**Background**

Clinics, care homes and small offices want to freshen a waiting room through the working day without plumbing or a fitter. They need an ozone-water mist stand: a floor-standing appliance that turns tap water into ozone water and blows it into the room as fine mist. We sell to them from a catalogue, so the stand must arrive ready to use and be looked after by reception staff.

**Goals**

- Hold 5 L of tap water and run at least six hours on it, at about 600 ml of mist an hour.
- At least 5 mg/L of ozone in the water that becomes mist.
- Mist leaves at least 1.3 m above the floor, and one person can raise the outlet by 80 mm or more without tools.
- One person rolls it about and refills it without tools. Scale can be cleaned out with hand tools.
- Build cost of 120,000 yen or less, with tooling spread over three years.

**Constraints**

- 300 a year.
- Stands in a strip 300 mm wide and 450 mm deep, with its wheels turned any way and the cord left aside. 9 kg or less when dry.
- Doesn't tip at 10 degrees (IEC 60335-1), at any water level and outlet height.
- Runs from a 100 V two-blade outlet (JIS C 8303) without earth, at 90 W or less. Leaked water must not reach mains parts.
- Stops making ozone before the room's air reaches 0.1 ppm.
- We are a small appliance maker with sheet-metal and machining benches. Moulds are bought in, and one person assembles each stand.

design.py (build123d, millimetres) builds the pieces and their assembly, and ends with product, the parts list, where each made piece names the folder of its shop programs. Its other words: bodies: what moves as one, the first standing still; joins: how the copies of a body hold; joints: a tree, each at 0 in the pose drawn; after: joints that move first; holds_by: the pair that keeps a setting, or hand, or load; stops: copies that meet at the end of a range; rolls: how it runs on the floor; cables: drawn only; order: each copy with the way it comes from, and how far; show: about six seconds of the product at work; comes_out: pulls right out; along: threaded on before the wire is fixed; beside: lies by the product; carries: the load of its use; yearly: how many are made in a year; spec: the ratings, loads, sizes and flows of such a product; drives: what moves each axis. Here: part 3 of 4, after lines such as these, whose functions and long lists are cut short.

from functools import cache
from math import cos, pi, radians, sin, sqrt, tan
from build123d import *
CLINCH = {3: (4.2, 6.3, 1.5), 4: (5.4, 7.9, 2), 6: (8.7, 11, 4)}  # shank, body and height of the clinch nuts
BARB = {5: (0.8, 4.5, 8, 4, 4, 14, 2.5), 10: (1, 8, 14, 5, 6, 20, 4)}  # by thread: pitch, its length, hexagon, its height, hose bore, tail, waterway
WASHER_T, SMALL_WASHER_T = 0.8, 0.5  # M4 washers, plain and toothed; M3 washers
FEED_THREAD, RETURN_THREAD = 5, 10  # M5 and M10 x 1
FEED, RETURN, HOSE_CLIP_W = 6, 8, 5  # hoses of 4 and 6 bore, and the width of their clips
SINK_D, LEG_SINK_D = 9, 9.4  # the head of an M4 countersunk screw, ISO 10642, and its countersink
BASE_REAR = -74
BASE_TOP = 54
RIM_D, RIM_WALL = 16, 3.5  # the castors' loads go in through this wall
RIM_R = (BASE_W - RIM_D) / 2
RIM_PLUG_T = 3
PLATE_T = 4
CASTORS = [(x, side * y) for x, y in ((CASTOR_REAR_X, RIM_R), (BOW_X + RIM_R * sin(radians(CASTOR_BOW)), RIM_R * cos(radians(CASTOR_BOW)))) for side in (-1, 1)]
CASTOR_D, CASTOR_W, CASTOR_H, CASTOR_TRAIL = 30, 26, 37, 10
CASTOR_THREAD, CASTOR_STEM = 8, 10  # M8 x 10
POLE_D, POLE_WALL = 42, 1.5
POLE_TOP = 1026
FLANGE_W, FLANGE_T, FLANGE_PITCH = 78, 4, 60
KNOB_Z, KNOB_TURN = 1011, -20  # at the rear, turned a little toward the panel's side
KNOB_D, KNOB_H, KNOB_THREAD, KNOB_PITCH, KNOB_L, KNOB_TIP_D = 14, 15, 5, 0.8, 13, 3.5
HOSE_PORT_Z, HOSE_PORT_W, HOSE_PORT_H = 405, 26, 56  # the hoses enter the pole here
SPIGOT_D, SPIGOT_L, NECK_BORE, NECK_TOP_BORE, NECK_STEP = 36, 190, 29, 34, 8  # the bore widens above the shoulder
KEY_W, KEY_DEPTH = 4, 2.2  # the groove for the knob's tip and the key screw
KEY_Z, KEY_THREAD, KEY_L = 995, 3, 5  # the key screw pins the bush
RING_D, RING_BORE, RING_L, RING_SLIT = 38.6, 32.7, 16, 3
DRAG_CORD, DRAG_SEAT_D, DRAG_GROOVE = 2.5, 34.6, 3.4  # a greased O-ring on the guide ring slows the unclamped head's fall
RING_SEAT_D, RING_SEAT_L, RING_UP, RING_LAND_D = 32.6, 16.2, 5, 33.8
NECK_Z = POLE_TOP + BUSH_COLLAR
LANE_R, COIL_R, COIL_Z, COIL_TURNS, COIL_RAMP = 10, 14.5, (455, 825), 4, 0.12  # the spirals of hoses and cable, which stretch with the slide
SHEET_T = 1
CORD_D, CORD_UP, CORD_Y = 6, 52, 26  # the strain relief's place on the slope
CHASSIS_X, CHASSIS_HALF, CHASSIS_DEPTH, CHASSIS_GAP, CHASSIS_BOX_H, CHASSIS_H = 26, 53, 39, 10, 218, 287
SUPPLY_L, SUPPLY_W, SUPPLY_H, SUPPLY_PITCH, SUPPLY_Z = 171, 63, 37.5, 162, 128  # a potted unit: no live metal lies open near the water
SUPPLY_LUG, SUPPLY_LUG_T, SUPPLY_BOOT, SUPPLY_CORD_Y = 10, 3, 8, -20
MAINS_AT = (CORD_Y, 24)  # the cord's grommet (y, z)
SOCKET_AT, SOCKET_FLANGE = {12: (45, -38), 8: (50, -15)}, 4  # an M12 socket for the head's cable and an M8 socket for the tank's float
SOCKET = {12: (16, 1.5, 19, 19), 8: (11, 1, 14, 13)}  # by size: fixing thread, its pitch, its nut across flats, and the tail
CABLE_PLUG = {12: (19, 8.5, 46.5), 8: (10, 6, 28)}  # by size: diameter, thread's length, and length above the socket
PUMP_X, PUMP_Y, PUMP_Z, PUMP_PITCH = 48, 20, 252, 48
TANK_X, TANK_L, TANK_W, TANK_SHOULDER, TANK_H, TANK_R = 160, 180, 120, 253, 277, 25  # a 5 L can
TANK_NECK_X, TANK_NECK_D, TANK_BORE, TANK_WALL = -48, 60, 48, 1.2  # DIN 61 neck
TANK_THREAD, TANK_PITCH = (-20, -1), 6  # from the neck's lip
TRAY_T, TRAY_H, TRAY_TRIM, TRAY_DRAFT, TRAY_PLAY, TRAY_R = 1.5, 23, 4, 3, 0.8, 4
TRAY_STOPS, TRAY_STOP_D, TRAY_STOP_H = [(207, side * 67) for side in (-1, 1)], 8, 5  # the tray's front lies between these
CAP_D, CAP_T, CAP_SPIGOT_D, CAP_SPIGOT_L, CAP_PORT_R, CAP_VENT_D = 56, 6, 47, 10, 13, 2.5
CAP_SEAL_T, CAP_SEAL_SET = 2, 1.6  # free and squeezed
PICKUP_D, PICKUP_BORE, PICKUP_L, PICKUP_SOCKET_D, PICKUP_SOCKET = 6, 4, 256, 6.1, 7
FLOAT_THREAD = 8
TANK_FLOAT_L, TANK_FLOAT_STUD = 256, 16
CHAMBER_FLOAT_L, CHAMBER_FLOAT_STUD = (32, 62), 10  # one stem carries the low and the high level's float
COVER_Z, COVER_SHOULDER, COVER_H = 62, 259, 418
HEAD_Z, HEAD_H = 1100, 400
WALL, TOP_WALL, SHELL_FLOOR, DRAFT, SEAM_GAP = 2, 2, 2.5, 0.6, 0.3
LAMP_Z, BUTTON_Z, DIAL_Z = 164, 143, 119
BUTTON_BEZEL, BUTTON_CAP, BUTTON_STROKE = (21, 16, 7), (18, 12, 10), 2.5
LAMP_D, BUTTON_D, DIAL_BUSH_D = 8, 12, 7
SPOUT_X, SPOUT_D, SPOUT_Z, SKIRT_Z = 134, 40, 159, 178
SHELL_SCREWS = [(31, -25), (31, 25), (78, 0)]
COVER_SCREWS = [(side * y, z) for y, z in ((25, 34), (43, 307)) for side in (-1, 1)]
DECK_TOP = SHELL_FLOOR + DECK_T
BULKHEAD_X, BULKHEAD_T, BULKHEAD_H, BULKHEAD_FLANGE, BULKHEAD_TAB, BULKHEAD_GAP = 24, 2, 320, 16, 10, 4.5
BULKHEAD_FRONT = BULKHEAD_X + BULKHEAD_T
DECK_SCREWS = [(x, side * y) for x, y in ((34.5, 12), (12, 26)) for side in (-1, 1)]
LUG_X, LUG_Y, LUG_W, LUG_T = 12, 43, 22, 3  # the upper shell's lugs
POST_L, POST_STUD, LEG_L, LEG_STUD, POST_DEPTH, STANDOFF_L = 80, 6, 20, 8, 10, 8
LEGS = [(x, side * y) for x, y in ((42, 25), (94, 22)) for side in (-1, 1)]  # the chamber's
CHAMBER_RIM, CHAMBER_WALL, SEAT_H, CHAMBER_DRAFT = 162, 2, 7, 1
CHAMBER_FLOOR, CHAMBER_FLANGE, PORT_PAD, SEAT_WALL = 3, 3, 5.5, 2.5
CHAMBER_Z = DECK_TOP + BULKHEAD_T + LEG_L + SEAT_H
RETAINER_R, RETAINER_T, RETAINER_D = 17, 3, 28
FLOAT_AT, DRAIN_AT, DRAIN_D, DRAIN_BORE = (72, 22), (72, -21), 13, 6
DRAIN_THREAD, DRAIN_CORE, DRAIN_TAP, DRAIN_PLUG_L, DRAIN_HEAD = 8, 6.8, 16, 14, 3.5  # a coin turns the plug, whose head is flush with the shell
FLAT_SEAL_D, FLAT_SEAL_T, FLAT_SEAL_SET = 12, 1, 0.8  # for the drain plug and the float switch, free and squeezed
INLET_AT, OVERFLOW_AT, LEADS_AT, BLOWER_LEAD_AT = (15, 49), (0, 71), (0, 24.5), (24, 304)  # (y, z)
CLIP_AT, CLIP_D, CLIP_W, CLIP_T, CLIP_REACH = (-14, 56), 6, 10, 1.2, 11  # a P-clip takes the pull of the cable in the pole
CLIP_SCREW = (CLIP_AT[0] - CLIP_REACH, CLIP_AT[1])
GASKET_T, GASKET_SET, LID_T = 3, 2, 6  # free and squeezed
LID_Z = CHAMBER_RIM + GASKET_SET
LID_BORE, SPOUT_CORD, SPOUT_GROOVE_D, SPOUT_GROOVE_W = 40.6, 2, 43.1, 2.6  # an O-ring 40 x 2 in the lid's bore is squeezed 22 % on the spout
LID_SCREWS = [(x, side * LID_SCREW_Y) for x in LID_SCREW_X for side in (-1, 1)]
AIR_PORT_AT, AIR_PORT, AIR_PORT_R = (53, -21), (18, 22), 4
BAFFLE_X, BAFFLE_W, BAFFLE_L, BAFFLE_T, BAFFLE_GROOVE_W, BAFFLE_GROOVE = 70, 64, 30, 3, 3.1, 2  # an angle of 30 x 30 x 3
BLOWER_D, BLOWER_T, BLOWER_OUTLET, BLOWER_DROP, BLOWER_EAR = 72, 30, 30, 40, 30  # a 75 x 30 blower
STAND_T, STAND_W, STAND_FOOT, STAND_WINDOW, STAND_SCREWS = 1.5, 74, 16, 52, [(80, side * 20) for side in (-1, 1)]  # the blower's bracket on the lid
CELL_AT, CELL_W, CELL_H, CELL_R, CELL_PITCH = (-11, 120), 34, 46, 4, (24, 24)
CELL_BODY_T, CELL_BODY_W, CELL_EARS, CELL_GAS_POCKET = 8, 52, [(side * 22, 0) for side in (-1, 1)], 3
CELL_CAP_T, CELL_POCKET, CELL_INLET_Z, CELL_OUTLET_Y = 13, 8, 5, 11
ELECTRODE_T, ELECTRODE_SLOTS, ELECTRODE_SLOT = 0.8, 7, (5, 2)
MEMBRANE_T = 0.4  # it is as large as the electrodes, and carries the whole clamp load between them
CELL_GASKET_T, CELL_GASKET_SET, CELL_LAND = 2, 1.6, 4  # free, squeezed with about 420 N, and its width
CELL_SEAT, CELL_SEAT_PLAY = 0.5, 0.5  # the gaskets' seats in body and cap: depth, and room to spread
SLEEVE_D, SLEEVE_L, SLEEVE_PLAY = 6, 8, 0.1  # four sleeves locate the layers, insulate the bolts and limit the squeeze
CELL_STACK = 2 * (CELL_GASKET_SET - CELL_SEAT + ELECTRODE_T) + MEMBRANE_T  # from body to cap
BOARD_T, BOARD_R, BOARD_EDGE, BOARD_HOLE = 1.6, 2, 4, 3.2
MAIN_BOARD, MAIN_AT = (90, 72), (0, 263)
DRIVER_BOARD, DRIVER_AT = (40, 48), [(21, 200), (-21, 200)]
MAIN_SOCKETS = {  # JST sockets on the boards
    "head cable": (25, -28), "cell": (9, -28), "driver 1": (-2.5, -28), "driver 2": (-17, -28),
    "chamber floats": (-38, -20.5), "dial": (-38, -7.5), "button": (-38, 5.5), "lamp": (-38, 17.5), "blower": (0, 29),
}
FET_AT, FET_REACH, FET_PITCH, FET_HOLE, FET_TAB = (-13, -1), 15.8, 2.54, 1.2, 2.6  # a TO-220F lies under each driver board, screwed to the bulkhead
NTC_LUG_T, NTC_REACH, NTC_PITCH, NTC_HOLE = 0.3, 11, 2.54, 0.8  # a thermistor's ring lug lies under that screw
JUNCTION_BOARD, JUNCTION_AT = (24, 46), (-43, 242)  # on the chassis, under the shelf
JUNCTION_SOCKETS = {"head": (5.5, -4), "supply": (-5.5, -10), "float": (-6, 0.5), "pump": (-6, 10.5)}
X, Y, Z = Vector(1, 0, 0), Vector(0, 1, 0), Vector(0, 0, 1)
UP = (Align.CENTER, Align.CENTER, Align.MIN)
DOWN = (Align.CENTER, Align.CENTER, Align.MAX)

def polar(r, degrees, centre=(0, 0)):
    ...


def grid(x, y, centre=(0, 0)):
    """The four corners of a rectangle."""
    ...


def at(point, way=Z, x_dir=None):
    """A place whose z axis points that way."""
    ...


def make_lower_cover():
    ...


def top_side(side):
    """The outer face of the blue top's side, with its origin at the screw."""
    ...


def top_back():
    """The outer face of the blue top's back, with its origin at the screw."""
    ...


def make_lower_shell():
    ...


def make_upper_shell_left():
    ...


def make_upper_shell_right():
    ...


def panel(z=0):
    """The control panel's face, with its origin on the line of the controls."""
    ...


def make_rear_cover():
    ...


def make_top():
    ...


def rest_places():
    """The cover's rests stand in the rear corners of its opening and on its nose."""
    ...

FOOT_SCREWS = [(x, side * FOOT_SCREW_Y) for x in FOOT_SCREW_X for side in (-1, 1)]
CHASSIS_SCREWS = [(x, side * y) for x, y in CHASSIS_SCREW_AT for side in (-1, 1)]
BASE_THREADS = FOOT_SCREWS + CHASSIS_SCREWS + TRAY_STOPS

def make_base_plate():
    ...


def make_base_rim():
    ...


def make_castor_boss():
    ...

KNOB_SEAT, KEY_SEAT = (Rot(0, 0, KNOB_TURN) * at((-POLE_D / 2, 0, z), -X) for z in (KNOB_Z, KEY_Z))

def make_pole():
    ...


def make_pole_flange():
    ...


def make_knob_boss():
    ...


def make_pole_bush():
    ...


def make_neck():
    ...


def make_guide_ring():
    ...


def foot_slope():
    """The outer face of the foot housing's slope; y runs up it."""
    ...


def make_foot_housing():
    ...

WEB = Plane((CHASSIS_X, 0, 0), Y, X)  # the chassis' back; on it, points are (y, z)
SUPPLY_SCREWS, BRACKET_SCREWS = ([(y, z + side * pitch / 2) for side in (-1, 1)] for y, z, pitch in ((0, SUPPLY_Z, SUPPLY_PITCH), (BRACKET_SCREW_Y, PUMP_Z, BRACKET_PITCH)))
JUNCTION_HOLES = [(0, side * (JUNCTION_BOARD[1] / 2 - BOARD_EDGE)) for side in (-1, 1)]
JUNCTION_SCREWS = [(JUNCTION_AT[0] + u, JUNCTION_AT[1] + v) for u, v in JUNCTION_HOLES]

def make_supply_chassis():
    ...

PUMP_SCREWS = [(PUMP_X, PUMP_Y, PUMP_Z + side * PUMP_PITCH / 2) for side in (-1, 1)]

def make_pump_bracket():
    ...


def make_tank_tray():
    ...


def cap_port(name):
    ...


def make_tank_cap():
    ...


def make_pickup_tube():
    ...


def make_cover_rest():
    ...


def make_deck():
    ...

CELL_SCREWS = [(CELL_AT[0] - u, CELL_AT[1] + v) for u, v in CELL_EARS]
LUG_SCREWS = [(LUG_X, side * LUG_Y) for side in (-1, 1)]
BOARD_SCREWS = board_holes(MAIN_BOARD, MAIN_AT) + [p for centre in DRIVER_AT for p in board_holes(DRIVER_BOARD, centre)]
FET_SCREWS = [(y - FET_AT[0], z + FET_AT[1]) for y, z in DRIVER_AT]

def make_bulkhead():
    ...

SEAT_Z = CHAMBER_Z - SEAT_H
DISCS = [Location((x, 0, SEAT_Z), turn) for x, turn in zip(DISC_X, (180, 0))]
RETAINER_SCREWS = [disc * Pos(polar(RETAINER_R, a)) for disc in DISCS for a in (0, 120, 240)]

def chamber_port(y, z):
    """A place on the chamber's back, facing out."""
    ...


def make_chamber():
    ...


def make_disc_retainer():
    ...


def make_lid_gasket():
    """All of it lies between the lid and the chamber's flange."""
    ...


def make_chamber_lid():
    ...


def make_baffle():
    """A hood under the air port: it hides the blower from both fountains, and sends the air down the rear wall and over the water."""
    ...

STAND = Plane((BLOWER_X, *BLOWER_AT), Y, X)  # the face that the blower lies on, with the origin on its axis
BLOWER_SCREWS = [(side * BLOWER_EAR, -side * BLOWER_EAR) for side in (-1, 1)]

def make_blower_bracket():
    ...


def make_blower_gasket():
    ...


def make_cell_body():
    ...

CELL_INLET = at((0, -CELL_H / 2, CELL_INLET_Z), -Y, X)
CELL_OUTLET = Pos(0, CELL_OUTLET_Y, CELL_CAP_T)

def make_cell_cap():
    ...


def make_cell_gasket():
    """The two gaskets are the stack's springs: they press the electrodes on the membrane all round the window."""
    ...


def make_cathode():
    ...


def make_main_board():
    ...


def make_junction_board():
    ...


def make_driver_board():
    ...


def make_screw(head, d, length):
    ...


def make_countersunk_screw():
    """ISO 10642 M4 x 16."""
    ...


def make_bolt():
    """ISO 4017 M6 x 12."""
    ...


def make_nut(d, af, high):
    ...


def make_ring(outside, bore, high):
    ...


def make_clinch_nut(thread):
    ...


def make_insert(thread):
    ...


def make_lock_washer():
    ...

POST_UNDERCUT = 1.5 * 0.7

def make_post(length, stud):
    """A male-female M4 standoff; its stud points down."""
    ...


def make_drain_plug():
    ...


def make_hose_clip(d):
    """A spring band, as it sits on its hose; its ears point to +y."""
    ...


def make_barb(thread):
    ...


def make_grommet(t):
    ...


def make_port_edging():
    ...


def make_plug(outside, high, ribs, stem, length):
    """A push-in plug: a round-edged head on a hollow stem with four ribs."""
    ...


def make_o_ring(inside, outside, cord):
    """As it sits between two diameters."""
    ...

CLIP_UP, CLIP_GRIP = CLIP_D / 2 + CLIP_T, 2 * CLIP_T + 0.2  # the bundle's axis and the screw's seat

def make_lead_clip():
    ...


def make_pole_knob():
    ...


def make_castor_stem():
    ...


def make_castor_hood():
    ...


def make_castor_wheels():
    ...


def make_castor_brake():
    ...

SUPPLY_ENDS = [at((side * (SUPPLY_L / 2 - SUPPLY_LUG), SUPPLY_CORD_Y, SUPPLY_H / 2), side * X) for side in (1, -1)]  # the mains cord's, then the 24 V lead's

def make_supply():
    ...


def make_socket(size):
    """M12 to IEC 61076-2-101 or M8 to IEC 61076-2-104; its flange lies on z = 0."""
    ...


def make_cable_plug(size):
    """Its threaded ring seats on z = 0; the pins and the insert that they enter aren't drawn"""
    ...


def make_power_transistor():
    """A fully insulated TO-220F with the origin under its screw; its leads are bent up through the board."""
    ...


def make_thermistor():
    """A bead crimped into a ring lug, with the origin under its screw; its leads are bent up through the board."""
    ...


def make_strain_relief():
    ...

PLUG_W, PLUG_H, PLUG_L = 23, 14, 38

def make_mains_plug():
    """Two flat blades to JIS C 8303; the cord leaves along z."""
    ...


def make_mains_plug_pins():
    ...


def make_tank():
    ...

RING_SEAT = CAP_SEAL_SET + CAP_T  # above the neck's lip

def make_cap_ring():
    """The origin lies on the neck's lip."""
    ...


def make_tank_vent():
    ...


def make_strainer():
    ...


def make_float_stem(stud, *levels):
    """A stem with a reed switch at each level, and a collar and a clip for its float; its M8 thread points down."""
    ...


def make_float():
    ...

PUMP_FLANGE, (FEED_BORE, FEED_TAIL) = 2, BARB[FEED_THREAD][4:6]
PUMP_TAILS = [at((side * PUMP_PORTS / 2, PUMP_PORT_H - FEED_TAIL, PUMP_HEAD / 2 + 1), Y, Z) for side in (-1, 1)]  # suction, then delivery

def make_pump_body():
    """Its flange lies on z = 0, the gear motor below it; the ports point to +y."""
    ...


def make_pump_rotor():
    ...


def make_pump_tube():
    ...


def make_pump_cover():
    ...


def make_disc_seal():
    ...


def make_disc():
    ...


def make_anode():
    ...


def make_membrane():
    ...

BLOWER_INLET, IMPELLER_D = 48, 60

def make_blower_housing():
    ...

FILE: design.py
def make_blower_rotor():
    with BuildPart() as rotor:
        with Locations((0, 0, 3.5)):
            Cylinder(IMPELLER_D / 2, 1.2, align=UP)
            with PolarLocations(IMPELLER_D / 2 - 4, 24):
                Box(7, 0.9, BLOWER_T - 7, rotation=(0, 0, 30), align=UP)
            Cylinder(14.5, 12.5, align=UP)
            Cylinder(12.6, 10.5, align=UP, mode=Mode.SUBTRACT)
            Cylinder(1.5, 12, align=UP)
    return rotor.part


def make_intake_mesh():
    with BuildPart() as mesh:
        with BuildSketch(Plane.XY.offset(BLOWER_T)):
            Circle(BLOWER_INLET / 2 + 5)
            with Locations(*[p for p in GridLocations(4, 4, 12, 12).local_locations if p.position.length < BLOWER_INLET / 2 - 1]):
                Rectangle(3.3, 3.3, mode=Mode.SUBTRACT)
        extrude(amount=1.5)
    return mesh.part


# ================================================================ bought: controls, with the panel's face on z = 0
def make_lamp_bezel():
    with BuildPart() as bezel:
        Cylinder(LAMP_D / 2 + 1, 1.5, align=UP)
        chamfer(bezel.edges().sort_by(Axis.Z)[-1], 0.5)
        Cylinder(LAMP_D / 2, 18, align=DOWN)
        Hole(2.5, 2)
    return bezel.part


def make_lamp_lens():
    with BuildPart() as lens:
        with Locations((0, 0, -2)):
            Cylinder(2.5, 4.5, align=UP)
        fillet(lens.edges().sort_by(Axis.Z)[-1], 0.9)
    return lens.part


BUTTON_L = 24  # its barrel with the tags


def make_button_body():
    with BuildPart() as body:
        Box(*BUTTON_BEZEL, align=UP)
        fillet(body.edges().filter_by(Axis.Z), 1)
        with Locations((0, 0, 0.5)):
            Box(BUTTON_CAP[0] + 0.3, BUTTON_CAP[1] + 0.3, BUTTON_CAP[2], align=UP, mode=Mode.SUBTRACT)
        Cylinder(BUTTON_D / 2, BUTTON_L - 5, align=DOWN)
        with GridLocations(5, 5, 2, 2):
            Box(0.5, 2.8, BUTTON_L, align=DOWN)
    return body.part


def make_button_cap():
    with BuildPart() as cap:
        with Locations((0, 0, BUTTON_CAP[2])):
            Box(*BUTTON_CAP[:2], BUTTON_CAP[2] - BUTTON_STROKE - 0.5, align=DOWN)
        fillet(cap.faces().sort_by(Axis.Z)[-1].edges(), 0.8)
    return cap.part


DIAL_SHAFT, DIAL_FLAT, POT_DEPTH, POT_REACH = 6, 4.5, 8.5, 17.5
POT_BUSH_TIP, DIAL_TIP = 7 - WALL, 15 - WALL  # a bush of 7 and a shaft of 15 stand so far out of the panel


def make_pot_body():
    with BuildPart() as body:
        with Locations((0, 0, -WALL)):
            Cylinder(16.5 / 2, POT_DEPTH, align=DOWN)
            Cylinder(DIAL_BUSH_D / 2, WALL + POT_BUSH_TIP, align=UP)
        with Locations((0, 0, -WALL - 3)):  # the track's board and its three lugs
            Box(14, POT_REACH - 5, 1.4, align=(Align.CENTER, Align.MAX, Align.CENTER))
            with GridLocations(5, 0, 3, 1):
                Box(2.2, POT_REACH, 0.5, align=(Align.CENTER, Align.MAX, Align.CENTER))
        Hole(DIAL_SHAFT / 2 + 0.05, POT_BUSH_TIP + 0.5)
    return body.part


def make_pot_shaft():
    with BuildPart() as shaft:
        with Locations((0, 0, DIAL_TIP)):
            Cylinder(DIAL_SHAFT / 2, DIAL_TIP + POT_BUSH_TIP + 0.5, align=DOWN)
            with Locations((0, DIAL_FLAT)):
                Box(DIAL_SHAFT, DIAL_SHAFT, 7, align=DOWN, mode=Mode.SUBTRACT)
    return shaft.part


def make_dial():
    with BuildPart() as dial:
        with Locations((0, 0, 0.6)):
            Cylinder(16 / 2, 3.4, align=UP)
        with Locations((0, 0, 4)):
            Cone(16 / 2, 12 / 2, 1.5, align=UP)
            Cylinder(12 / 2, 12, align=UP)
        chamfer(dial.edges().sort_by(Axis.Z)[-1], 0.8)
        with Locations((0, 0, 5.5)):
            with PolarLocations(12 / 2 + 0.25, 14):
                Cylinder(0.75, 12, align=UP, mode=Mode.SUBTRACT)
        Hole(6.3, 3)  # it covers the nut
        Hole(DIAL_BUSH_D / 2 + 0.3, POT_BUSH_TIP + 0.4)
        add(make_pot_shaft(), mode=Mode.SUBTRACT)
    return dial.part


# ================================================================ places
BASE = Pos(0, 0, BASE_TOP)
HEAD = Pos(0, 0, HEAD_Z)
NECK = Location((0, 0, NECK_Z), KNOB_TURN)
TANK = BASE * Pos(TANK_X, 0, TRAY_T)
TANK_LIP = TANK * Pos(TANK_NECK_X, 0, TANK_H)
CAP = TANK_LIP * Pos(0, 0, CAP_SEAL_SET)
SUPPLY = BASE * at((CHASSIS_X + SHEET_T, 0, SUPPLY_Z), X, -Z)
PUMP = BASE * at((PUMP_X, PUMP_Y, PUMP_Z), Y, -X)

RELIEF = BASE * foot_slope().location * Pos(-CORD_Y, CORD_UP)
HEAD_SOCKET, FLOAT_SOCKET = (BASE * Pos(*SOCKET_AT[size], CHASSIS_H) for size in (12, 8))
HEAD_PLUG, FLOAT_PLUG = (socket * Pos(0, 0, SOCKET_FLANGE) for socket in (HEAD_SOCKET, FLOAT_SOCKET))
JUNCTION = BASE * WEB.location * Pos(*JUNCTION_AT, STANDOFF_L)
KNOB = KNOB_SEAT * Pos(0, 0, KNOB_L - KEY_DEPTH - (POLE_D - SPIGOT_D) / 2)
CELL = HEAD * at((BULKHEAD_X, *CELL_AT), -X, -Y)
CELL_CAP = CELL * Pos(0, 0, CELL_BODY_T + CELL_STACK)
BLOWER = HEAD * at(STAND.origin, -X, -Y)
LAMP, BUTTON, DIAL = (HEAD * panel(z).location for z in (LAMP_Z, BUTTON_Z, DIAL_Z))
CASTOR_PLACES = [Pos(x, y, CASTOR_H) for x, y in CASTORS]
PLUG = at((-280, -260, PLUG_H / 2), Y, X)  # it lies on the floor
FLIP = Rot(180, 0, 0)
TANK_FLOAT = CAP * Pos(*cap_port("float"), -CAP_SPIGOT_L) * FLIP
CHAMBER_FLOAT = HEAD * Pos(*FLOAT_AT, CHAMBER_Z + CHAMBER_FLOOR + FLAT_SEAL_SET)
DRAIN_PLUG = HEAD * Pos(*DRAIN_AT, DRAIN_HEAD) * FLIP
PICKUP = CAP * Pos(*cap_port("suction"), PICKUP_SOCKET - CAP_SPIGOT_L)
SMALL_BARBS = [CAP * Pos(*cap_port("suction"), CAP_T), CELL_CAP * CELL_INLET, CELL_CAP * CELL_OUTLET, HEAD * chamber_port(*INLET_AT)]
LARGE_BARBS = [CAP * Pos(*cap_port("return"), CAP_T), HEAD * chamber_port(*OVERFLOW_AT)]
FEED_TAILS = [barb * Pos(0, 0, BARB[FEED_THREAD][3]) for barb in SMALL_BARBS] + [PUMP * tail for tail in PUMP_TAILS]
RETURN_TAILS = [barb * Pos(0, 0, BARB[RETURN_THREAD][3]) for barb in LARGE_BARBS]
FEED_CLIPS = [tail * Pos(0, 0, FEED_TAIL * 0.6) for tail in FEED_TAILS]
RETURN_CLIPS = [tail * Pos(0, 0, BARB[RETURN_THREAD][5] * 0.6) for tail in RETURN_TAILS]


def behind(y_z, depth=0):
    """A place on the bulkhead's back, facing the rear."""
    return HEAD * at((BULKHEAD_X - depth, *y_z), -X, -Y)


def before(y_z, depth=0):
    """A place on the bulkhead's front, facing the nose."""
    return HEAD * at((BULKHEAD_FRONT + depth, *y_z), X, Y)


CLIP = behind(CLIP_AT)
BOARD_OFF = STANDOFF_L - BULKHEAD_T
MAIN, *DRIVERS = (behind(centre, BOARD_OFF) for centre in (MAIN_AT, *DRIVER_AT))
STACK = [CELL * Pos(0, 0, CELL_BODY_T - CELL_SEAT + CELL_GASKET_SET + z) for z in (0, ELECTRODE_T, ELECTRODE_T + MEMBRANE_T)]
CELL_GASKETS = [CELL * Pos(0, 0, CELL_BODY_T + z - CELL_GASKET_T / 2) for z in (CELL_GASKET_SET / 2 - CELL_SEAT, CELL_STACK + CELL_SEAT - CELL_GASKET_SET / 2)]
CELL_HEADS = [CELL_CAP * Pos(*p, CELL_CAP_T) for p in grid(*CELL_PITCH)]
CELL_NUTS = [CELL * Pos(p) * FLIP for p in grid(*CELL_PITCH)]

if __name__ == "__main__":
    castor_boss, cover_rest, disc_retainer, cell_gasket, driver_board = make_castor_boss(), make_cover_rest(), make_disc_retainer(), make_cell_gasket(), make_driver_board()
    castor_stem, castor_hood, castor_wheels, castor_brake = make_castor_stem(), make_castor_hood(), make_castor_wheels(), make_castor_brake()
    m3x6, m3x8, m3x12, m3x30 = (make_screw("pan", 3, length) for length in (6, 8, 12, 30))
    m4x6, m4x8, m4x10 = (make_screw("button", 4, length) for length in (6, 8, 10))
    tapping, bolt, cap_screw, countersunk = make_screw("pan", 2.9, 9.5), make_bolt(), make_screw("cap", 4, 8), make_countersunk_screw()
    clinch_m3, clinch_m4, clinch_m6, insert_m3, insert_m4 = make_clinch_nut(3), make_clinch_nut(4), make_clinch_nut(6), make_insert(3), make_insert(4)
    standoff, leg, post = make_ring(CLINCH[3][0], 3, STANDOFF_L), make_post(LEG_L, LEG_STUD), make_post(POST_L, POST_STUD)
    small_barb, large_barb, head_grommet = make_barb(FEED_THREAD), make_barb(RETURN_THREAD), make_grommet(BULKHEAD_T)
    rim_plug, lock_washer, washer = make_plug(RIM_D, RIM_PLUG_T, RIM_D - 2 * RIM_WALL + 0.1, 7, 11), make_lock_washer(), make_ring(9, 4.3, WASHER_T)
    feed_clip, return_clip, flat_seal = make_hose_clip(FEED), make_hose_clip(RETURN), make_ring(FLAT_SEAL_D, FLOAT_THREAD, FLAT_SEAL_T)
    tray_stop, sleeve = make_ring(TRAY_STOP_D, 4.3, TRAY_STOP_H), make_ring(SLEEVE_D, 3.2, SLEEVE_L)
    small_washer, small_nut, level_float = make_ring(7, 3.2, SMALL_WASHER_T), make_nut(3, 5.5, 2.4), make_float()
    disc, disc_seal, transistor, thermistor = make_disc(), make_disc_seal(), make_power_transistor(), make_thermistor()

    assembly = Compound(children=[
        BASE * make_base_plate(),  # Base plate-1
        BASE * Pos(0, 0, -RIM_D / 2) * make_base_rim(),  # Base rim-1
        *[BASE * at((BASE_REAR + RIM_PLUG_T, side * RIM_R, -RIM_D / 2), -X) * rim_plug for side in (-1, 1)],  # Rim plug
        *[place * castor_boss for place in CASTOR_PLACES],  # Castor boss
        *[place * castor_stem for place in CASTOR_PLACES],  # Castor stem
        *[place * castor_hood for place in CASTOR_PLACES],  # Castor hood
        *[place * castor_wheels for place in CASTOR_PLACES],  # Castor wheels
        *[place * castor_brake for place in CASTOR_PLACES[:2]],  # Castor brake
        *[BASE * Pos(p) * cover_rest for p in rest_places()],  # Cover rest
        *[BASE * Pos(*p, -PLATE_T) * FLIP * m4x10 for p in rest_places()],  # Rest screw
        BASE * make_pole(),  # Pole-1
        BASE * make_pole_flange(),  # Pole flange-1
        *[BASE * Pos(*p, FLANGE_T) * clinch_m6 for p in grid(FLANGE_PITCH, FLANGE_PITCH)],  # Flange nut
        *[BASE * Pos(*p, -PLATE_T) * FLIP * bolt for p in grid(FLANGE_PITCH, FLANGE_PITCH)],  # Pole bolt
        KNOB_SEAT * make_knob_boss(),  # Knob boss-1
        Pos(0, 0, HOSE_PORT_Z) * make_port_edging(),  # Port edging-1
        Location((0, 0, POLE_TOP), KNOB_TURN) * make_pole_bush(),  # Pole bush-1
        KNOB * make_pole_knob(),  # Pole knob-1
        KEY_SEAT * make_screw("button", KEY_THREAD, KEY_L),  # Key screw-1
        BASE * make_foot_housing(),  # Foot housing-1
        *[BASE * Pos(*p, SHEET_T) * m4x6 for p in FOOT_SCREWS],  # Foot screw
        RELIEF * make_strain_relief(),  # Strain relief-1
        PLUG * make_mains_plug(),  # Mains plug-1
        PLUG * make_mains_plug_pins(),  # Mains plug pins-1
        BASE * make_supply_chassis(),  # Supply chassis-1
        *[BASE * Pos(*p, SHEET_T) * m4x6 for p in CHASSIS_SCREWS],  # Chassis screw
        SUPPLY * make_supply(),  # Power supply-1
        *[BASE * WEB.location * Pos(p) * FLIP * clinch_m4 for p in SUPPLY_SCREWS],  # Supply nut
        *[BASE * WEB.location * Pos(*p, SHEET_T + SUPPLY_LUG_T) * m4x6 for p in SUPPLY_SCREWS],  # Supply screw
        BASE * WEB.location * Pos(*MAINS_AT, SHEET_T) * make_grommet(SHEET_T),  # Base grommet-1
        HEAD_SOCKET * make_socket(12),  # Head socket-1
        HEAD_SOCKET * Pos(0, 0, -SHEET_T) * FLIP * make_nut(SOCKET[12][0], SOCKET[12][2], 3),  # Head socket nut-1
        HEAD_PLUG * make_cable_plug(12),  # Head plug-1
        FLOAT_SOCKET * make_socket(8),  # Float socket-1
        FLOAT_SOCKET * Pos(0, 0, -SHEET_T) * FLIP * make_nut(SOCKET[8][0], SOCKET[8][2], 3),  # Float socket nut-1
        FLOAT_PLUG * make_cable_plug(8),  # Float plug-1
        *[BASE * WEB.location * Pos(p) * standoff for p in JUNCTION_SCREWS],  # Junction standoff
        JUNCTION * make_junction_board(),  # Junction board-1
        *[JUNCTION * Pos(*p, BOARD_T) * m3x6 for p in JUNCTION_HOLES],  # Junction screw
        BASE * make_pump_bracket(),  # Pump bracket-1
        *[BASE * WEB.location * Pos(p) * FLIP * clinch_m4 for p in BRACKET_SCREWS],  # Bracket nut
        *[BASE * WEB.location * Pos(*p, 2 * SHEET_T) * m4x6 for p in BRACKET_SCREWS],  # Bracket screw
        PUMP * make_pump_body(),  # Pump body-1
        PUMP * make_pump_rotor(),  # Pump rotor-1
        PUMP * make_pump_tube(),  # Pump tube-1
        PUMP * make_pump_cover(),  # Pump cover-1
        *[BASE * at(Vector(p) - Y * SHEET_T, -Y) * clinch_m3 for p in PUMP_SCREWS],  # Pump nut
        *[BASE * at(Vector(p) + Y * PUMP_FLANGE, Y) * m3x6 for p in PUMP_SCREWS],  # Pump screw
        *[BASE * Pos(p) * tray_stop for p in TRAY_STOPS],  # Tray stop
        *[BASE * Pos(*p, TRAY_STOP_H) * m4x10 for p in TRAY_STOPS],  # Tray stop screw
        BASE * Pos(TANK_X, 0) * make_tank_tray(),  # Tank tray-1
        TANK * make_tank(),  # Tank-1
        CAP * make_tank_cap(),  # Tank cap-1
        TANK_LIP * Pos(0, 0, (CAP_SEAL_SET - CAP_SEAL_T) / 2) * make_ring(CAP_D, CAP_SPIGOT_D, CAP_SEAL_T),  # Cap seal-1
        TANK_LIP * make_cap_ring(),  # Cap ring-1
        CAP * Pos(*cap_port("vent"), CAP_T) * make_tank_vent(),  # Tank vent-1
        PICKUP * make_pickup_tube(),  # Pickup tube-1
        PICKUP * Pos(0, 0, -PICKUP_L) * make_strainer(),  # Strainer-1
        TANK_FLOAT * make_float_stem(TANK_FLOAT_STUD, TANK_FLOAT_L),  # Tank float switch-1
        TANK_FLOAT * Pos(0, 0, TANK_FLOAT_L - 17) * make_float(),  # Tank float-1
        *[place * small_barb for place in SMALL_BARBS],  # Feed barb
        *[place * large_barb for place in LARGE_BARBS],  # Return barb
        *[place * feed_clip for place in FEED_CLIPS],  # Feed clip
        *[place * return_clip for place in RETURN_CLIPS],  # Return clip
        Pos(0, 0, COVER_Z) * make_lower_cover(),  # Lower cover-1
        NECK * make_neck(),  # Neck-1
        NECK * Pos(0, 0, RING_UP - SPIGOT_L) * make_guide_ring(),  # Guide ring-1
        NECK * Pos(0, 0, RING_UP - SPIGOT_L + RING_L / 2) * make_o_ring(DRAG_SEAT_D, POLE_D - 2 * POLE_WALL, DRAG_CORD),  # Drag ring-1
        HEAD * make_deck(),  # Deck-1
        HEAD * make_bulkhead(),  # Bulkhead-1
        *[HEAD * Pos(*p, DECK_TOP + BULKHEAD_T) * lock_washer for p in DECK_SCREWS],  # Deck washer
        *[HEAD * Pos(*p, DECK_TOP + BULKHEAD_T + WASHER_T) * m4x8 for p in DECK_SCREWS],  # Deck screw
        *[before(p) * clinch_m4 for p in COVER_SCREWS],  # Post nut
        *[HEAD * Pos(*p, BULKHEAD_H - BULKHEAD_T) * FLIP * clinch_m4 for p in LUG_SCREWS],  # Lug nut
        *[before(p) * clinch_m3 for p in CELL_SCREWS],  # Cell nut
        *[before(p) * clinch_m3 for p in FET_SCREWS],  # Transistor nut
        *[behind(p, -BULKHEAD_T) * standoff for p in BOARD_SCREWS],  # Board standoff
        *[behind(p) * head_grommet for p in (LEADS_AT, BLOWER_LEAD_AT)],  # Head grommet
        before(CLIP_SCREW) * clinch_m4,  # Clip nut-1
        CLIP * make_lead_clip(),  # Lead clip-1
        behind(CLIP_SCREW, CLIP_GRIP) * m4x8,  # Clip screw-1
        HEAD * make_chamber(),  # Chamber-1
        *[HEAD * Pos(*p, SEAT_Z) * FLIP * insert_m4 for p in LEGS],  # Foot insert
        *[HEAD * Pos(*p, CHAMBER_RIM) * insert_m3 for p in LID_SCREWS],  # Lid insert
        *[HEAD * Pos(*p, SEAT_Z) * FLIP * leg for p in LEGS],  # Chamber leg
        *[HEAD * Pos(*p, SHELL_FLOOR + (LEG_SINK_D - SINK_D) / 2) * FLIP * countersunk for p in LEGS],  # Leg screw
        *[HEAD * place * disc for place in DISCS],  # Atomiser disc
        *[HEAD * place * disc_seal for place in DISCS],  # Atomiser seal
        *[HEAD * place * Pos(0, 0, -RETAINER_T) * disc_retainer for place in DISCS],  # Disc retainer
        *[HEAD * place * Pos(0, 0, -RETAINER_T) * FLIP * tapping for place in RETAINER_SCREWS],  # Retainer screw
        CHAMBER_FLOAT * make_float_stem(CHAMBER_FLOAT_STUD, *CHAMBER_FLOAT_L),  # Chamber float switch-1
        *[CHAMBER_FLOAT * Pos(0, 0, level - 23) * level_float for level in CHAMBER_FLOAT_L],  # Chamber float
        *[place * Pos(0, 0, -(FLAT_SEAL_SET + FLAT_SEAL_T) / 2) * flat_seal for place in (CHAMBER_FLOAT, DRAIN_PLUG)],  # Flat seal
        HEAD * Pos(*FLOAT_AT, CHAMBER_Z) * FLIP * make_nut(FLOAT_THREAD, 12, 4),  # Float nut-1
        DRAIN_PLUG * make_drain_plug(),  # Drain plug-1
        HEAD * Pos(0, 0, LID_Z - GASKET_T) * make_lid_gasket(),  # Lid gasket-1
        HEAD * Pos(0, 0, LID_Z) * make_chamber_lid(),  # Chamber lid-1
        HEAD * Pos(SPOUT_X, 0, LID_Z + LID_T / 2) * make_o_ring(SPOUT_D, SPOUT_GROOVE_D, SPOUT_CORD),  # Spout seal-1
        *[HEAD * Pos(*p, LID_Z + LID_T) * m3x12 for p in LID_SCREWS],  # Lid screw
        HEAD * Location((BAFFLE_X + BAFFLE_T / 2, 0, LID_Z + BAFFLE_GROOVE - BAFFLE_L), 180) * make_baffle(),  # Baffle-1
        HEAD * Pos(*AIR_PORT_AT, LID_Z + LID_T) * make_blower_gasket(),  # Blower gasket-1
        BLOWER * make_blower_housing(),  # Blower housing-1
        BLOWER * make_blower_rotor(),  # Blower rotor-1
        BLOWER * make_intake_mesh(),  # Intake mesh-1
        HEAD * make_blower_bracket(),  # Blower bracket-1
        *[HEAD * STAND.location * Pos(*p, STAND_T) * clinch_m4 for p in BLOWER_SCREWS],  # Blower nut
        *[HEAD * STAND.location * Pos(*p, -3) * FLIP * m4x8 for p in BLOWER_SCREWS],  # Blower screw
        *[HEAD * Pos(*p, LID_Z + LID_T + STAND_T) * m4x8 for p in STAND_SCREWS],  # Blower bracket screw
        CELL * make_cell_body(),  # Cell body-1
        *[place * cell_gasket for place in CELL_GASKETS],  # Cell gasket
        STACK[0] * make_cathode(),  # Cathode-1
        STACK[1] * make_membrane(),  # Membrane-1
        *[CELL * Pos(*p, CELL_BODY_T) * sleeve for p in grid(*CELL_PITCH)],  # Cell sleeve
        STACK[2] * make_anode(),  # Anode-1
        CELL_CAP * make_cell_cap(),  # Cell cap-1
        *[place * small_washer for place in CELL_HEADS + CELL_NUTS],  # Cell washer
        *[place * Pos(0, 0, SMALL_WASHER_T) * m3x30 for place in CELL_HEADS],  # Cell clamp screw
        *[place * Pos(0, 0, SMALL_WASHER_T) * small_nut for place in CELL_NUTS],  # Cell clamp nut
        *[behind(p, CELL_BODY_T) * m3x12 for p in CELL_SCREWS],  # Cell screw
        MAIN * make_main_board(),  # Main board-1
        *[place * driver_board for place in DRIVERS],  # Driver board
        *[behind(p) * transistor for p in FET_SCREWS],  # Power transistor
        *[behind(p, FET_TAB) * thermistor for p in FET_SCREWS],  # Thermistor
        *[behind(p, FET_TAB + NTC_LUG_T) * m3x8 for p in FET_SCREWS],  # Transistor screw
        *[behind(p, BOARD_OFF + BOARD_T) * m3x6 for p in BOARD_SCREWS],  # Board screw
        *[behind(p) * post for p in COVER_SCREWS],  # Cover post
        HEAD * make_lower_shell(),  # Lower shell-1
        *[HEAD * Pos(p) * FLIP * washer for p in SHELL_SCREWS],  # Shell washer
        *[HEAD * Pos(*p, -WASHER_T) * FLIP * cap_screw for p in SHELL_SCREWS],  # Shell screw
        HEAD * make_upper_shell_left(),  # Upper shell left-1
        HEAD * make_upper_shell_right(),  # Upper shell right-1
        *[HEAD * Pos(*p, BULKHEAD_H + LUG_T - 0.26) * m4x8 for p in LUG_SCREWS],  # Lug screw
        HEAD * make_rear_cover(),  # Rear cover-1
        *[behind(p, POST_L + WALL) * m4x8 for p in COVER_SCREWS],  # Cover screw
        LAMP * make_lamp_bezel(),  # Refill lamp-1
        LAMP * make_lamp_lens(),  # Refill lamp lens-1
        LAMP * Pos(0, 0, -WALL) * FLIP * make_nut(LAMP_D, 10, 2),  # Refill lamp nut-1
        BUTTON * make_button_body(),  # Power switch-1
        BUTTON * make_button_cap(),  # Power button-1
        BUTTON * Pos(0, 0, -WALL) * FLIP * make_nut(BUTTON_D, 14, 3),  # Power switch nut-1
        DIAL * make_pot_body(),  # Airflow potentiometer-1
        DIAL * make_pot_shaft(),  # Potentiometer shaft-1
        DIAL * make_nut(DIAL_BUSH_D, 10, 2.5),  # Potentiometer nut-1
        DIAL * make_dial(),  # Airflow dial-1
        HEAD * make_top(),  # Top-1
        *[HEAD * face.location * tapping for face in (top_side(-1), top_side(1), top_back())],  # Top screw
    ])


# ================================================================ product
def xyz(place, x=0, y=0, z=0):
    """A point of a place, in the product's frame."""
    return [round(v, 3) for v in (place * Pos(x, y, z)).position]


def way(place, sign=1):
    return [round(sign * v, 5) for v in place.z_axis.direction]


def copies(name, *numbers):
    """One number: all of that many copies. Two: from the first to the second."""
    return [f"{name}-{k}" for k in range(*((1, numbers[0] + 1) if len(numbers) == 1 else (numbers[0], numbers[1] + 1)))]


def put(names, coming=Z, travel=30):
    return {"put": [names] if isinstance(names, str) else names, "from": [round(v, 5) for v in coming], "travel": travel}


def group(name, first, *steps):
    return {"group": name, "steps": [{"put": [first] if isinstance(first, str) else first}, *steps]}


def joined(copy, others, how):
    return [[other, copy, how] for other in others]


def made(name, material, finish, **more):
    return {name: {"folder": name.lower().replace(" ", "_"), "material": material, "finish": finish, **more}}


def standard(part, *names, **more):
    return {name: {"bought": part, **more} for name in names}


def unit(part, **pieces):
    """The pieces of one bought unit: material, finish, grams and threads of each, and whether it is flexible."""
    keys = ("material", "finish", "grams", "threads", "flexible")
    return {name.replace("_", " "): {"bought": part, **dict(zip(keys, facts))} for name, facts in pieces.items()}


def thread(male, d, pitch, start, end, x=0, y=0):
    return {"male": male, "d": d, "pitch": pitch, "from": [x, y, start], "to": [x, y, end]}


def socket_threads(size):
    """A panel socket's fixing thread, and the thread for its plug."""
    fixing, pitch, _, tail = SOCKET[size]
    return [thread(True, fixing, pitch, 0, 4 - tail), thread(False, size, 1, SOCKET_FLANGE, SOCKET_FLANGE - CABLE_PLUG[size][1] - 0.5)]


def tapped(d, pitch, places, depth):
    """Threads that are planned in a made piece, going in from these places."""
    return [{"male": False, "d": d, "pitch": pitch, "from": xyz(p), "to": xyz(p, z=-depth)} for p in places]


def run(d, *corners):
    """Points and directions round these corners, with bends of three and a quarter diameters' radius."""
    points = [Vector(*p) for p in corners]
    ways = [(b - a).normalized() for a, b in zip(points, points[1:])]
    spots = [(points[0], ways[0])]
    for corner, before_it, after_it in zip(points[1:], ways, ways[1:]):
        half, r = radians(before_it.get_angle(after_it)) / 2, 3.25 * d
        if half > 0.01:
            middle = corner + (after_it - before_it).normalized() * r * (1 / cos(half) - 1)
            spots += [(corner - before_it * r * tan(half), before_it), (middle, (before_it + after_it).normalized()), (corner + after_it * r * tan(half), after_it)]
        else:
            spots.append((corner, after_it))
    return [*spots, (points[-1], ways[-1])]


def laid(d, finish, spots):
    """A hose or wire through these spots. Above the neck's foot it goes with the head."""
    body = lambda p: "head" if p.Z >= NECK_Z - SPIGOT_L else "frame"
    return {"d": d, "finish": finish, "through": [[body(p), [round(v, 2) for v in p], [round(v, 4) for v in w]] for p, w in spots]}


def cable(d, finish, *corners):
    return laid(d, finish, run(d, *corners))


def riser(d, finish, z, bearings, below, above):
    """A line from base to head: in at the hose port at height z, up the pole as a spiral from one bearing to the other, and through the neck."""
    def ramp(u):
        return 0 if u < 0 else u**2 / (2 * COIL_RAMP) if u < COIL_RAMP else u - COIL_RAMP / 2

    def coil(u):
        turn = bearings[0] + (bearings[1] - bearings[0] - 360 * COIL_TURNS) * (ramp(u) - ramp(u - 1 + COIL_RAMP)) / (1 - COIL_RAMP)
        return Vector(*polar(COIL_R - (COIL_R - LANE_R) * cos(pi * u) ** 16, turn), COIL_Z[0] + u * (COIL_Z[1] - COIL_Z[0]))

    (x, y, _), top = coil(0), tuple(coil(1))[:2]
    turns = [(coil(k / 48), (coil(k / 48 + 0.001) - coil(k / 48 - 0.001)).normalized()) for k in range(1, 48)]
    lower = run(d, *below[:-1], (*below[-1], z), (x, y, z), coil(0))
    return laid(d, finish, lower + turns + run(d, coil(1), (*top, NECK_Z - SPIGOT_L), (*top, HEAD_Z + DECK_TOP + 14), *above))


def in_head(*points):
    return [(x, y, HEAD_Z + z) for x, y, z in points]


def plugged(board, socket, out, aside=0, up=0):
    """The last corner and the end of a lead that is plugged into a board."""
    return [xyz(board, socket[0] + aside, socket[1] + up, z) for z in (out, BOARD_T + 7)]


def main(name, out=28, aside=0):
    return plugged(MAIN, MAIN_SOCKETS[name], out, aside)


def junction(name, out, up=0):
    return plugged(JUNCTION, JUNCTION_SOCKETS[name], out, up=up)


FLOOR = CORD_D / 2
PIGTAIL, WIRE, TRUNK, LEAD = 1.8, 2.2, 6, 5  # to VH plugs: cores of 0.5 and 0.75 mm2; the head's cable, 5 x 0.75 mm2; the supply's lead, 2 x 0.75 mm2
THIN, TWIN, QUAD, FLOAT_LEAD = 1.5, 2.6, 3.6, 2.8  # to XH and PH plugs: one core of 0.2 mm2 (AWG 24), two, and three or four; the chamber floats' four of 0.08
MAINS_IN, SUPPLY_OUT = (SUPPLY * end * Pos(0, 0, SUPPLY_BOOT) for end in SUPPLY_ENDS)
HEAD_CUPS, FLOAT_CUPS = HEAD_SOCKET * Pos(0, 0, -SOCKET[12][3]), FLOAT_SOCKET * Pos(0, 0, -SOCKET[8][3])
LEAD_END = xyz(SUPPLY_OUT, z=5)  # its sheath ends here
CLIP_X = BULKHEAD_X - CLIP_UP
TRUNK_END = (-22, -32, HEAD_Z + 195)  # its sheath ends here
BLACK, HOSE = "black rubber", "#dfe6e8 plastic"
POWDER, WHITE = "black paint", "white plastic"
CASTOR_NAME = "twin-wheel castor 30 x 26, offset 10, M8 x 10, 15 kg, two with a toe brake"
PANEL_OUT = panel().z_dir
KNOB_TURNS = 13  # one frees the slide, and thirteen take the knob out
HEAD_PIECES = {
    **dict.fromkeys((
        "Neck", "Guide ring", "Drag ring", "Deck", "Bulkhead", "Clip nut", "Lead clip", "Clip screw", "Chamber", "Chamber float switch", "Float nut", "Drain plug", "Lid gasket", "Chamber lid", "Spout seal", "Baffle",
        "Blower gasket", "Blower bracket", "Blower housing", "Intake mesh", "Cell body", "Cathode", "Membrane", "Anode", "Cell cap", "Main board", "Lower shell", "Upper shell left", "Upper shell right",
        "Rear cover", "Refill lamp", "Refill lamp lens", "Refill lamp nut", "Power switch", "Power switch nut", "Airflow potentiometer", "Potentiometer nut", "Top"), 1),
    **dict.fromkeys((
        "Blower nut", "Lug nut", "Cell nut", "Head grommet", "Atomiser disc", "Atomiser seal", "Disc retainer", "Flat seal", "Blower screw", "Blower bracket screw", "Cell gasket", "Cell screw",
        "Chamber float", "Driver board", "Power transistor", "Thermistor", "Transistor nut", "Transistor screw", "Lug screw"), 2),
    **dict.fromkeys(("Shell washer", "Shell screw", "Top screw"), 3),
    **dict.fromkeys(("Deck washer", "Deck screw", "Post nut", "Foot insert", "Lid insert", "Chamber leg", "Leg screw", "Lid screw", "Cell sleeve", "Cell clamp screw", "Cell clamp nut", "Cover post", "Cover screw"), 4),
    "Retainer screw": 6, "Cell washer": 8, "Board standoff": 12, "Board screw": 12,
}
FRONT_NUTS = [copy for name in ("Post nut", "Cell nut", "Transistor nut", "Clip nut", "Board standoff") for copy in copies(name, HEAD_PIECES[name])]  # pressed into the bulkhead's front

product = {
    "name": "MINanO3 ozone-water mist stand",
    "yearly": 300,
    "pieces": {
        **made("Base plate", "mild steel S235", POWDER, threads=tapped(4, 0.7, map(Pos, BASE_THREADS), PLATE_T)),
        **made("Base rim", "mild steel S235", POWDER),
        **made("Castor boss", "mild steel S235", POWDER),
        **made("Cover rest", "aluminium 6061-T6", "black anodised"),
        **made("Pole", "aluminium 6061-T6", POWDER),
        **made("Pole flange", "aluminium 5052-H32", POWDER),
        **made("Knob boss", "aluminium 6061-T6", POWDER),
        **made("Pole bush", "acetal (POM)", "dark grey plastic"),

        **made("Foot housing", "steel DC01", POWDER),
        **made("Supply chassis", "galvanised steel DX51D", "zinc steel"),
        **made("Pump bracket", "galvanised steel DX51D", "zinc steel"),
        **made("Tank tray", "ABS", "black plastic"),
        **made("Tank cap", "PVC", "grey plastic"),
        **made("Pickup tube", "PVC", "grey plastic"),
        **made("Lower cover", "HDPE", WHITE),
        **made("Neck", "aluminium 6061-T6", "black anodised"),
        **made("Guide ring", "acetal (POM)", "white plastic"),
        **made("Deck", "aluminium 5052-H32", "black anodised"),
        **made("Bulkhead", "aluminium 5052-H32", "aluminium"),
        **made("Chamber", "ASA", "grey plastic"),
        **made("Disc retainer", "acetal (POM)", WHITE),
        **made("Lid gasket", "foam", "white rubber"),  # closed-cell silicone sponge
        **made("Chamber lid", "ASA", "grey plastic"),
        **made("Baffle", "PVC", "grey plastic"),
        **made("Blower bracket", "aluminium 5052-H32", "aluminium"),
        **made("Blower gasket", "foam", "dark grey rubber"),  # closed-cell EPDM
        **made("Cell body", "PVC", "grey plastic"),
        **made("Cell cap", "PVC", "grey plastic"),
        **made("Cell gasket", "silicone", "white rubber"),  # 50 Shore A
        **made("Cathode", "stainless steel 316", "stainless steel"),
        **made("Main board", "FR4", "green plastic"),
        **made("Driver board", "FR4", "green plastic"),
        **made("Junction board", "FR4", "green plastic"),
        **made("Lower shell", "ABS", WHITE),
        **made("Upper shell left", "ABS", WHITE),
        **made("Upper shell right", "ABS", WHITE),
        **made("Rear cover", "ABS", WHITE),
        **made("Top", "ABS", "#8cc4ea plastic"),
        **standard("ISO4017 M6x12", "Pole bolt"),
        **standard("ISO7380 M3x5", "Key screw", finish="blackened steel"),
        **standard("ISO7380 M4x6", "Foot screw", "Chassis screw", "Supply screw", "Bracket screw"),
        **standard("ISO7380 M4x8", "Deck screw", "Clip screw", "Blower screw", "Lug screw", "Cover screw"),
        **standard("ISO7380 M4x8", "Blower bracket screw", material="stainless steel 316", finish="stainless steel"),
        **standard("ISO7380 M4x10", "Rest screw", "Tray stop screw"),
        **standard("ISO4762 M4x8", "Shell screw", finish="stainless steel"),
        **standard("ISO7089 M4", "Shell washer", finish="stainless steel"),
        **standard("ISO10642 M4x16", "Leg screw"),
        **standard("ISO7045 M3x6", "Pump screw", "Board screw", "Junction screw"),
        **standard("ISO7045 M3x8", "Transistor screw"),
        **standard("ISO7045 M3x12", "Cell screw", "Lid screw", material="stainless steel 304", finish="stainless steel"),
        **standard("ISO7045 M3x30", "Cell clamp screw", material="stainless steel 316", finish="stainless steel"),
        **standard("ISO4032 M3", "Cell clamp nut", material="stainless steel 316", finish="stainless steel"),
        **standard("ISO7089 M3", "Cell washer", material="stainless steel 316", finish="stainless steel"),
        **standard("TAPPING 2.9x9.5", "Retainer screw", "Top screw", material="stainless steel 304", finish="stainless steel"),
        **standard("CLINCH M3", "Pump nut", "Cell nut", "Transistor nut"),
        **standard("CLINCH M4", "Supply nut", "Bracket nut", "Post nut", "Blower nut", "Lug nut", "Clip nut"),
        **standard("CLINCH M6", "Flange nut"),
        **standard(f"STANDOFF M3x{STANDOFF_L}", "Board standoff", "Junction standoff"),
        **standard("INSERT M3x5", "Lid insert"),
        **standard("INSERT M4x6", "Foot insert"),
        **standard("ORING 34x2.5", "Drag ring", material="rubber EPDM"),
        **standard("ORING 40x2", "Spout seal", material="rubber EPDM"),  # with silicone grease
        **unit("male-female hexagon standoff M4 x 20 + 8, 7 across flats, aluminium", Chamber_leg=("aluminium", "aluminium", 2.2, [thread(True, 4, 0.7, -POST_UNDERCUT, -LEG_STUD), thread(False, 4, 0.7, LEG_L, LEG_L - POST_DEPTH)])),
        **unit("male-female hexagon standoff M4 x 80 + 6, 7 across flats, aluminium", Cover_post=("aluminium", "aluminium", 9, [thread(True, 4, 0.7, -POST_UNDERCUT, -POST_STUD), thread(False, 4, 0.7, POST_L, POST_L - POST_DEPTH)])),
        **unit("aluminium round spacer M4 x 5, plain, outside 8", Tray_stop=("aluminium", "aluminium", 0.48)),
        **unit("round spacer M3 x 8, bore 3.2, outside 6, nylon", Cell_sleeve=("PA6", WHITE, 0.18)),
        **unit("knurled knob 14 x 15, stud M5 x 13 with dog point", Pole_knob=("PA6 on steel", "black plastic", 5, [thread(True, KNOB_THREAD, KNOB_PITCH, 0, KNOB_THREAD / 2 - KNOB_L)])),
        **unit("hose barb fitting M5, hose 4 mm, straight, PVDF", Feed_barb=("PVDF", WHITE, 0.8, [thread(True, 5, BARB[5][0], 0, -BARB[5][1])])),
        **unit("hose barb fitting M10x1, hose 6 mm, straight, PVDF", Return_barb=("PVDF", WHITE, 3, [thread(True, 10, BARB[10][0], 0, -BARB[10][1])])),
        **unit("spring band hose clip 6 mm, 5 wide, stainless", Feed_clip=("stainless spring steel 301", "stainless steel", 0.7, [], True)),
        **unit("spring band hose clip 8 mm, 5 wide, stainless", Return_clip=("stainless spring steel 301", "stainless steel", 0.8, [], True)),
        **unit("rubber grommet for a 12 mm hole, 12 x 8, 1 mm panel", Base_grommet=("rubber", BLACK, 0.9, [], True)),
        **unit("rubber grommet for a 12 mm hole, 12 x 8, 2 mm panel", Head_grommet=("rubber", BLACK, 0.95, [], True)),
        **unit("nylon P-clip 6 mm, 10 wide, M4, black", Lead_clip=("PA6", "black plastic", 0.65, [], True)),
        **unit("rubber edge grommet strip for 1.5 mm sheet", Port_edging=("rubber", BLACK, 1)),
        **unit("ribbed push-in end plug, head 16, for a bore of 9", Rim_plug=("LDPE", "black plastic", 1)),
        **unit("screw plug M8 x 14 with a coin slot, head 13, PVDF", Drain_plug=("PVDF", WHITE, 1.9, [thread(True, DRAIN_THREAD, 1.25, 0, -DRAIN_PLUG_L)])),
        **unit(CASTOR_NAME, Castor_stem=("zinc steel", "zinc steel", 11, [thread(True, CASTOR_THREAD, 1.25, 0, CASTOR_STEM)]), Castor_hood=("PA6", "black plastic", 7),
               Castor_wheels=("PA6", "black plastic", 12), Castor_brake=("zinc steel", "zinc steel", 3)),
        **unit("snap-in nylon strain relief for a 6 mm cord in 1 mm sheet, hole 11.1 x 10", Strain_relief=("PA6", "black plastic", 1.2)),
        **unit("Japanese two-blade mains plug 125 V 15 A, with screw terminals and a cord grip", Mains_plug=("PVC", "black plastic", 12), Mains_plug_pins=("brass", "brass", 2.7)),
        **unit("potted power supply 100 V AC to 24 V 90 W, 3.75 A, class II double insulated, IP67, fused inside, with 1.8 m of cord and a 24 V lead, 171 x 63 x 37.5",
               Power_supply=("PC", "black plastic", 680)),
        **unit("M12 panel socket, A-coded, 5 contacts, 60 V 4 A, IP67", Head_socket=("brass", "nickel", 21, socket_threads(12)), Head_socket_nut=("brass", "nickel", 2.8, [thread(False, *SOCKET[12][:2], 0, 3)])),
        **unit("M12 straight cable plug, A-coded, 5 pins, 60 V 4 A, IP67", Head_plug=("PA6 and brass", "black plastic", 23, [thread(True, 12, 1, 0, -CABLE_PLUG[12][1])])),
        **unit("M8 panel socket, 3 contacts, 60 V 3 A, IP67", Float_socket=("brass", "nickel", 6, socket_threads(8)), Float_socket_nut=("brass", "nickel", 1.8, [thread(False, *SOCKET[8][:2], 0, 3)])),
        **unit("M8 straight cable plug with a cord grip, 3 pins, 60 V 3 A, IP67", Float_plug=("PA6 and brass", "black plastic", 5, [thread(True, 8, 1, 0, -CABLE_PLUG[8][1])])),
        **unit("power MOSFET STF20NF20, 200 V 18 A, insulated TO-220F", Power_transistor=("epoxy on copper", "black plastic", 2)),
        **unit("NTC thermistor 10k in an M3 mini ring lug, with insulated leads", Thermistor=("epoxy on copper", "nickel", 0.3)),
        **standard("toothed lock washer M4, DIN 6797 A", "Deck washer", material="spring steel", finish="zinc steel", grams=0.15),
        **unit("peristaltic pump 24 V 5 W, gear motor 45:1, 60 ml/min", Pump_body=("steel and PA6", "dark grey plastic", 92), Pump_rotor=("acetal", "white plastic", 5),
               Pump_tube=("TPE", "#e8dcb0 plastic", 2), Pump_cover=("PC", "clear", 2)),
        **unit("water can 5 L, HDPE, DIN 61 neck", Tank=("HDPE", "#eef0ea plastic", 230, [thread(True, TANK_NECK_D, TANK_PITCH, *(TANK_H + z for z in TANK_THREAD), TANK_NECK_X)])),
        **unit("open screw cap DIN 61, hole 46, HDPE", Cap_ring=("HDPE", "blue plastic", 18, [thread(False, TANK_NECK_D, TANK_PITCH, TANK_THREAD[0], RING_SEAT)])),
        **unit("flat seal 47 x 56 x 2, EPDM", Cap_seal=("rubber EPDM", BLACK, 1.7)),
        **unit("self-adhesive vent 7.6, a membrane on polyester that passes air but not water", Tank_vent=("PET", WHITE, 0.02)),
        **unit("suction strainer with a cement socket for 6 mm tube, PVC", Strainer=("PVC", "grey plastic", 3.5)),
        **unit("reed float switch 10 W, PVDF, M8, stem 256, with 0.5 m of flexible lead", Tank_float_switch=("PVDF", WHITE, 14, [thread(True, FLOAT_THREAD, 1.25, 0, -TANK_FLOAT_STUD)]), Tank_float=("PVDF", WHITE, 2)),
        **unit("two-level reed float switch 10 W, PVDF, M8, stem 62", Chamber_float_switch=("PVDF", WHITE, 5.5, [thread(True, FLOAT_THREAD, 1.25, 0, -CHAMBER_FLOAT_STUD)]), Chamber_float=("PVDF", WHITE, 2),
               Float_nut=("PVDF", WHITE, 0.5, [thread(False, FLOAT_THREAD, 1.25, 0, 4)])),
        **unit("flat seal 8 x 12 x 1, FKM", Flat_seal=("rubber FKM", BLACK, 0.1)),
        **unit("ultrasonic atomiser disc 20 mm, 1.7 MHz, 20 W, with silicone seal", Atomiser_disc=("piezoceramic", "nickel", 3), Atomiser_seal=("silicone", "white rubber", 2.4)),
        **unit("niobium anode 34 x 46 x 0.8, coated with boron-doped diamond over 14 x 38, 0.25 A", Anode=("niobium", "dark grey paint", 9.8)),
        **unit("reinforced proton-exchange membrane 0.4, 34 x 46, die-cut", Membrane=("PFSA", "clear", 1.1)),
        **unit("brushless fan motor in a radial blower 75 x 30, 24 V 5 W, with speed signal", Blower_housing=("PBT", "black plastic", 62), Blower_rotor=("PBT", "black plastic", 28)),
        **unit("self-adhesive fan filter mesh 58, nylon", Intake_mesh=("PA6", "black plastic", 2)),
        **unit("red LED pilot light 24 V 15 mA in a chrome bezel M8", Refill_lamp=("brass", "chrome", 4.1, [thread(True, LAMP_D, 0.75, 0, -16)]), Refill_lamp_lens=("PC", "red plastic", 0.1),
               Refill_lamp_nut=("brass", "nickel", 0.6, [thread(False, LAMP_D, 0.75, 0, 2)])),
        **unit("lit latching push button switch 12 mm, rectangular, green LED 24 V, 3 A", Power_switch=("PA6", "black plastic", 5, [thread(True, BUTTON_D, 0.75, 0, -12)]),
               Power_button=("PC", "#58c070 plastic", 1.2), Power_switch_nut=("brass", "nickel", 1.4, [thread(False, BUTTON_D, 0.75, 0, 3)])),
        **unit("rotary potentiometer 16 mm, 10k linear, D shaft 15, M7", Airflow_potentiometer=("zinc steel", "zinc steel", 6.5, [thread(True, DIAL_BUSH_D, 0.75, 1 - WALL, POT_BUSH_TIP)]),
               Potentiometer_shaft=("aluminium", "aluminium", 1.3), Potentiometer_nut=("brass", "nickel", 0.8, [thread(False, DIAL_BUSH_D, 0.75, 0, 2.5)])),
        **unit("control knob for shaft 6 mm D, 12 x 16, skirt 16, black", Airflow_dial=("ABS", "black plastic", 1.7)),
    },
    "bodies": {
        "frame": ["Base plate-1"],
        **{f"castor {k}": [f"Castor hood-{k}", *[f"Castor brake-{k}"] * (k < 3)] for k in range(1, 5)},
        **{f"wheels {k}": [f"Castor wheels-{k}"] for k in range(1, 5)},
        "cover": ["Lower cover-1"],
        "knob": ["Pole knob-1"],
        "pump rotor": ["Pump rotor-1"],
        "head": [copy for name, count in HEAD_PIECES.items() for copy in copies(name, count)] + copies("Feed barb", 2, 4) + copies("Feed clip", 2, 4) + ["Return barb-2", "Return clip-2"],
        "blower rotor": ["Blower rotor-1"],
        "button": ["Power button-1"],
        "dial": ["Potentiometer shaft-1", "Airflow dial-1"],
    },
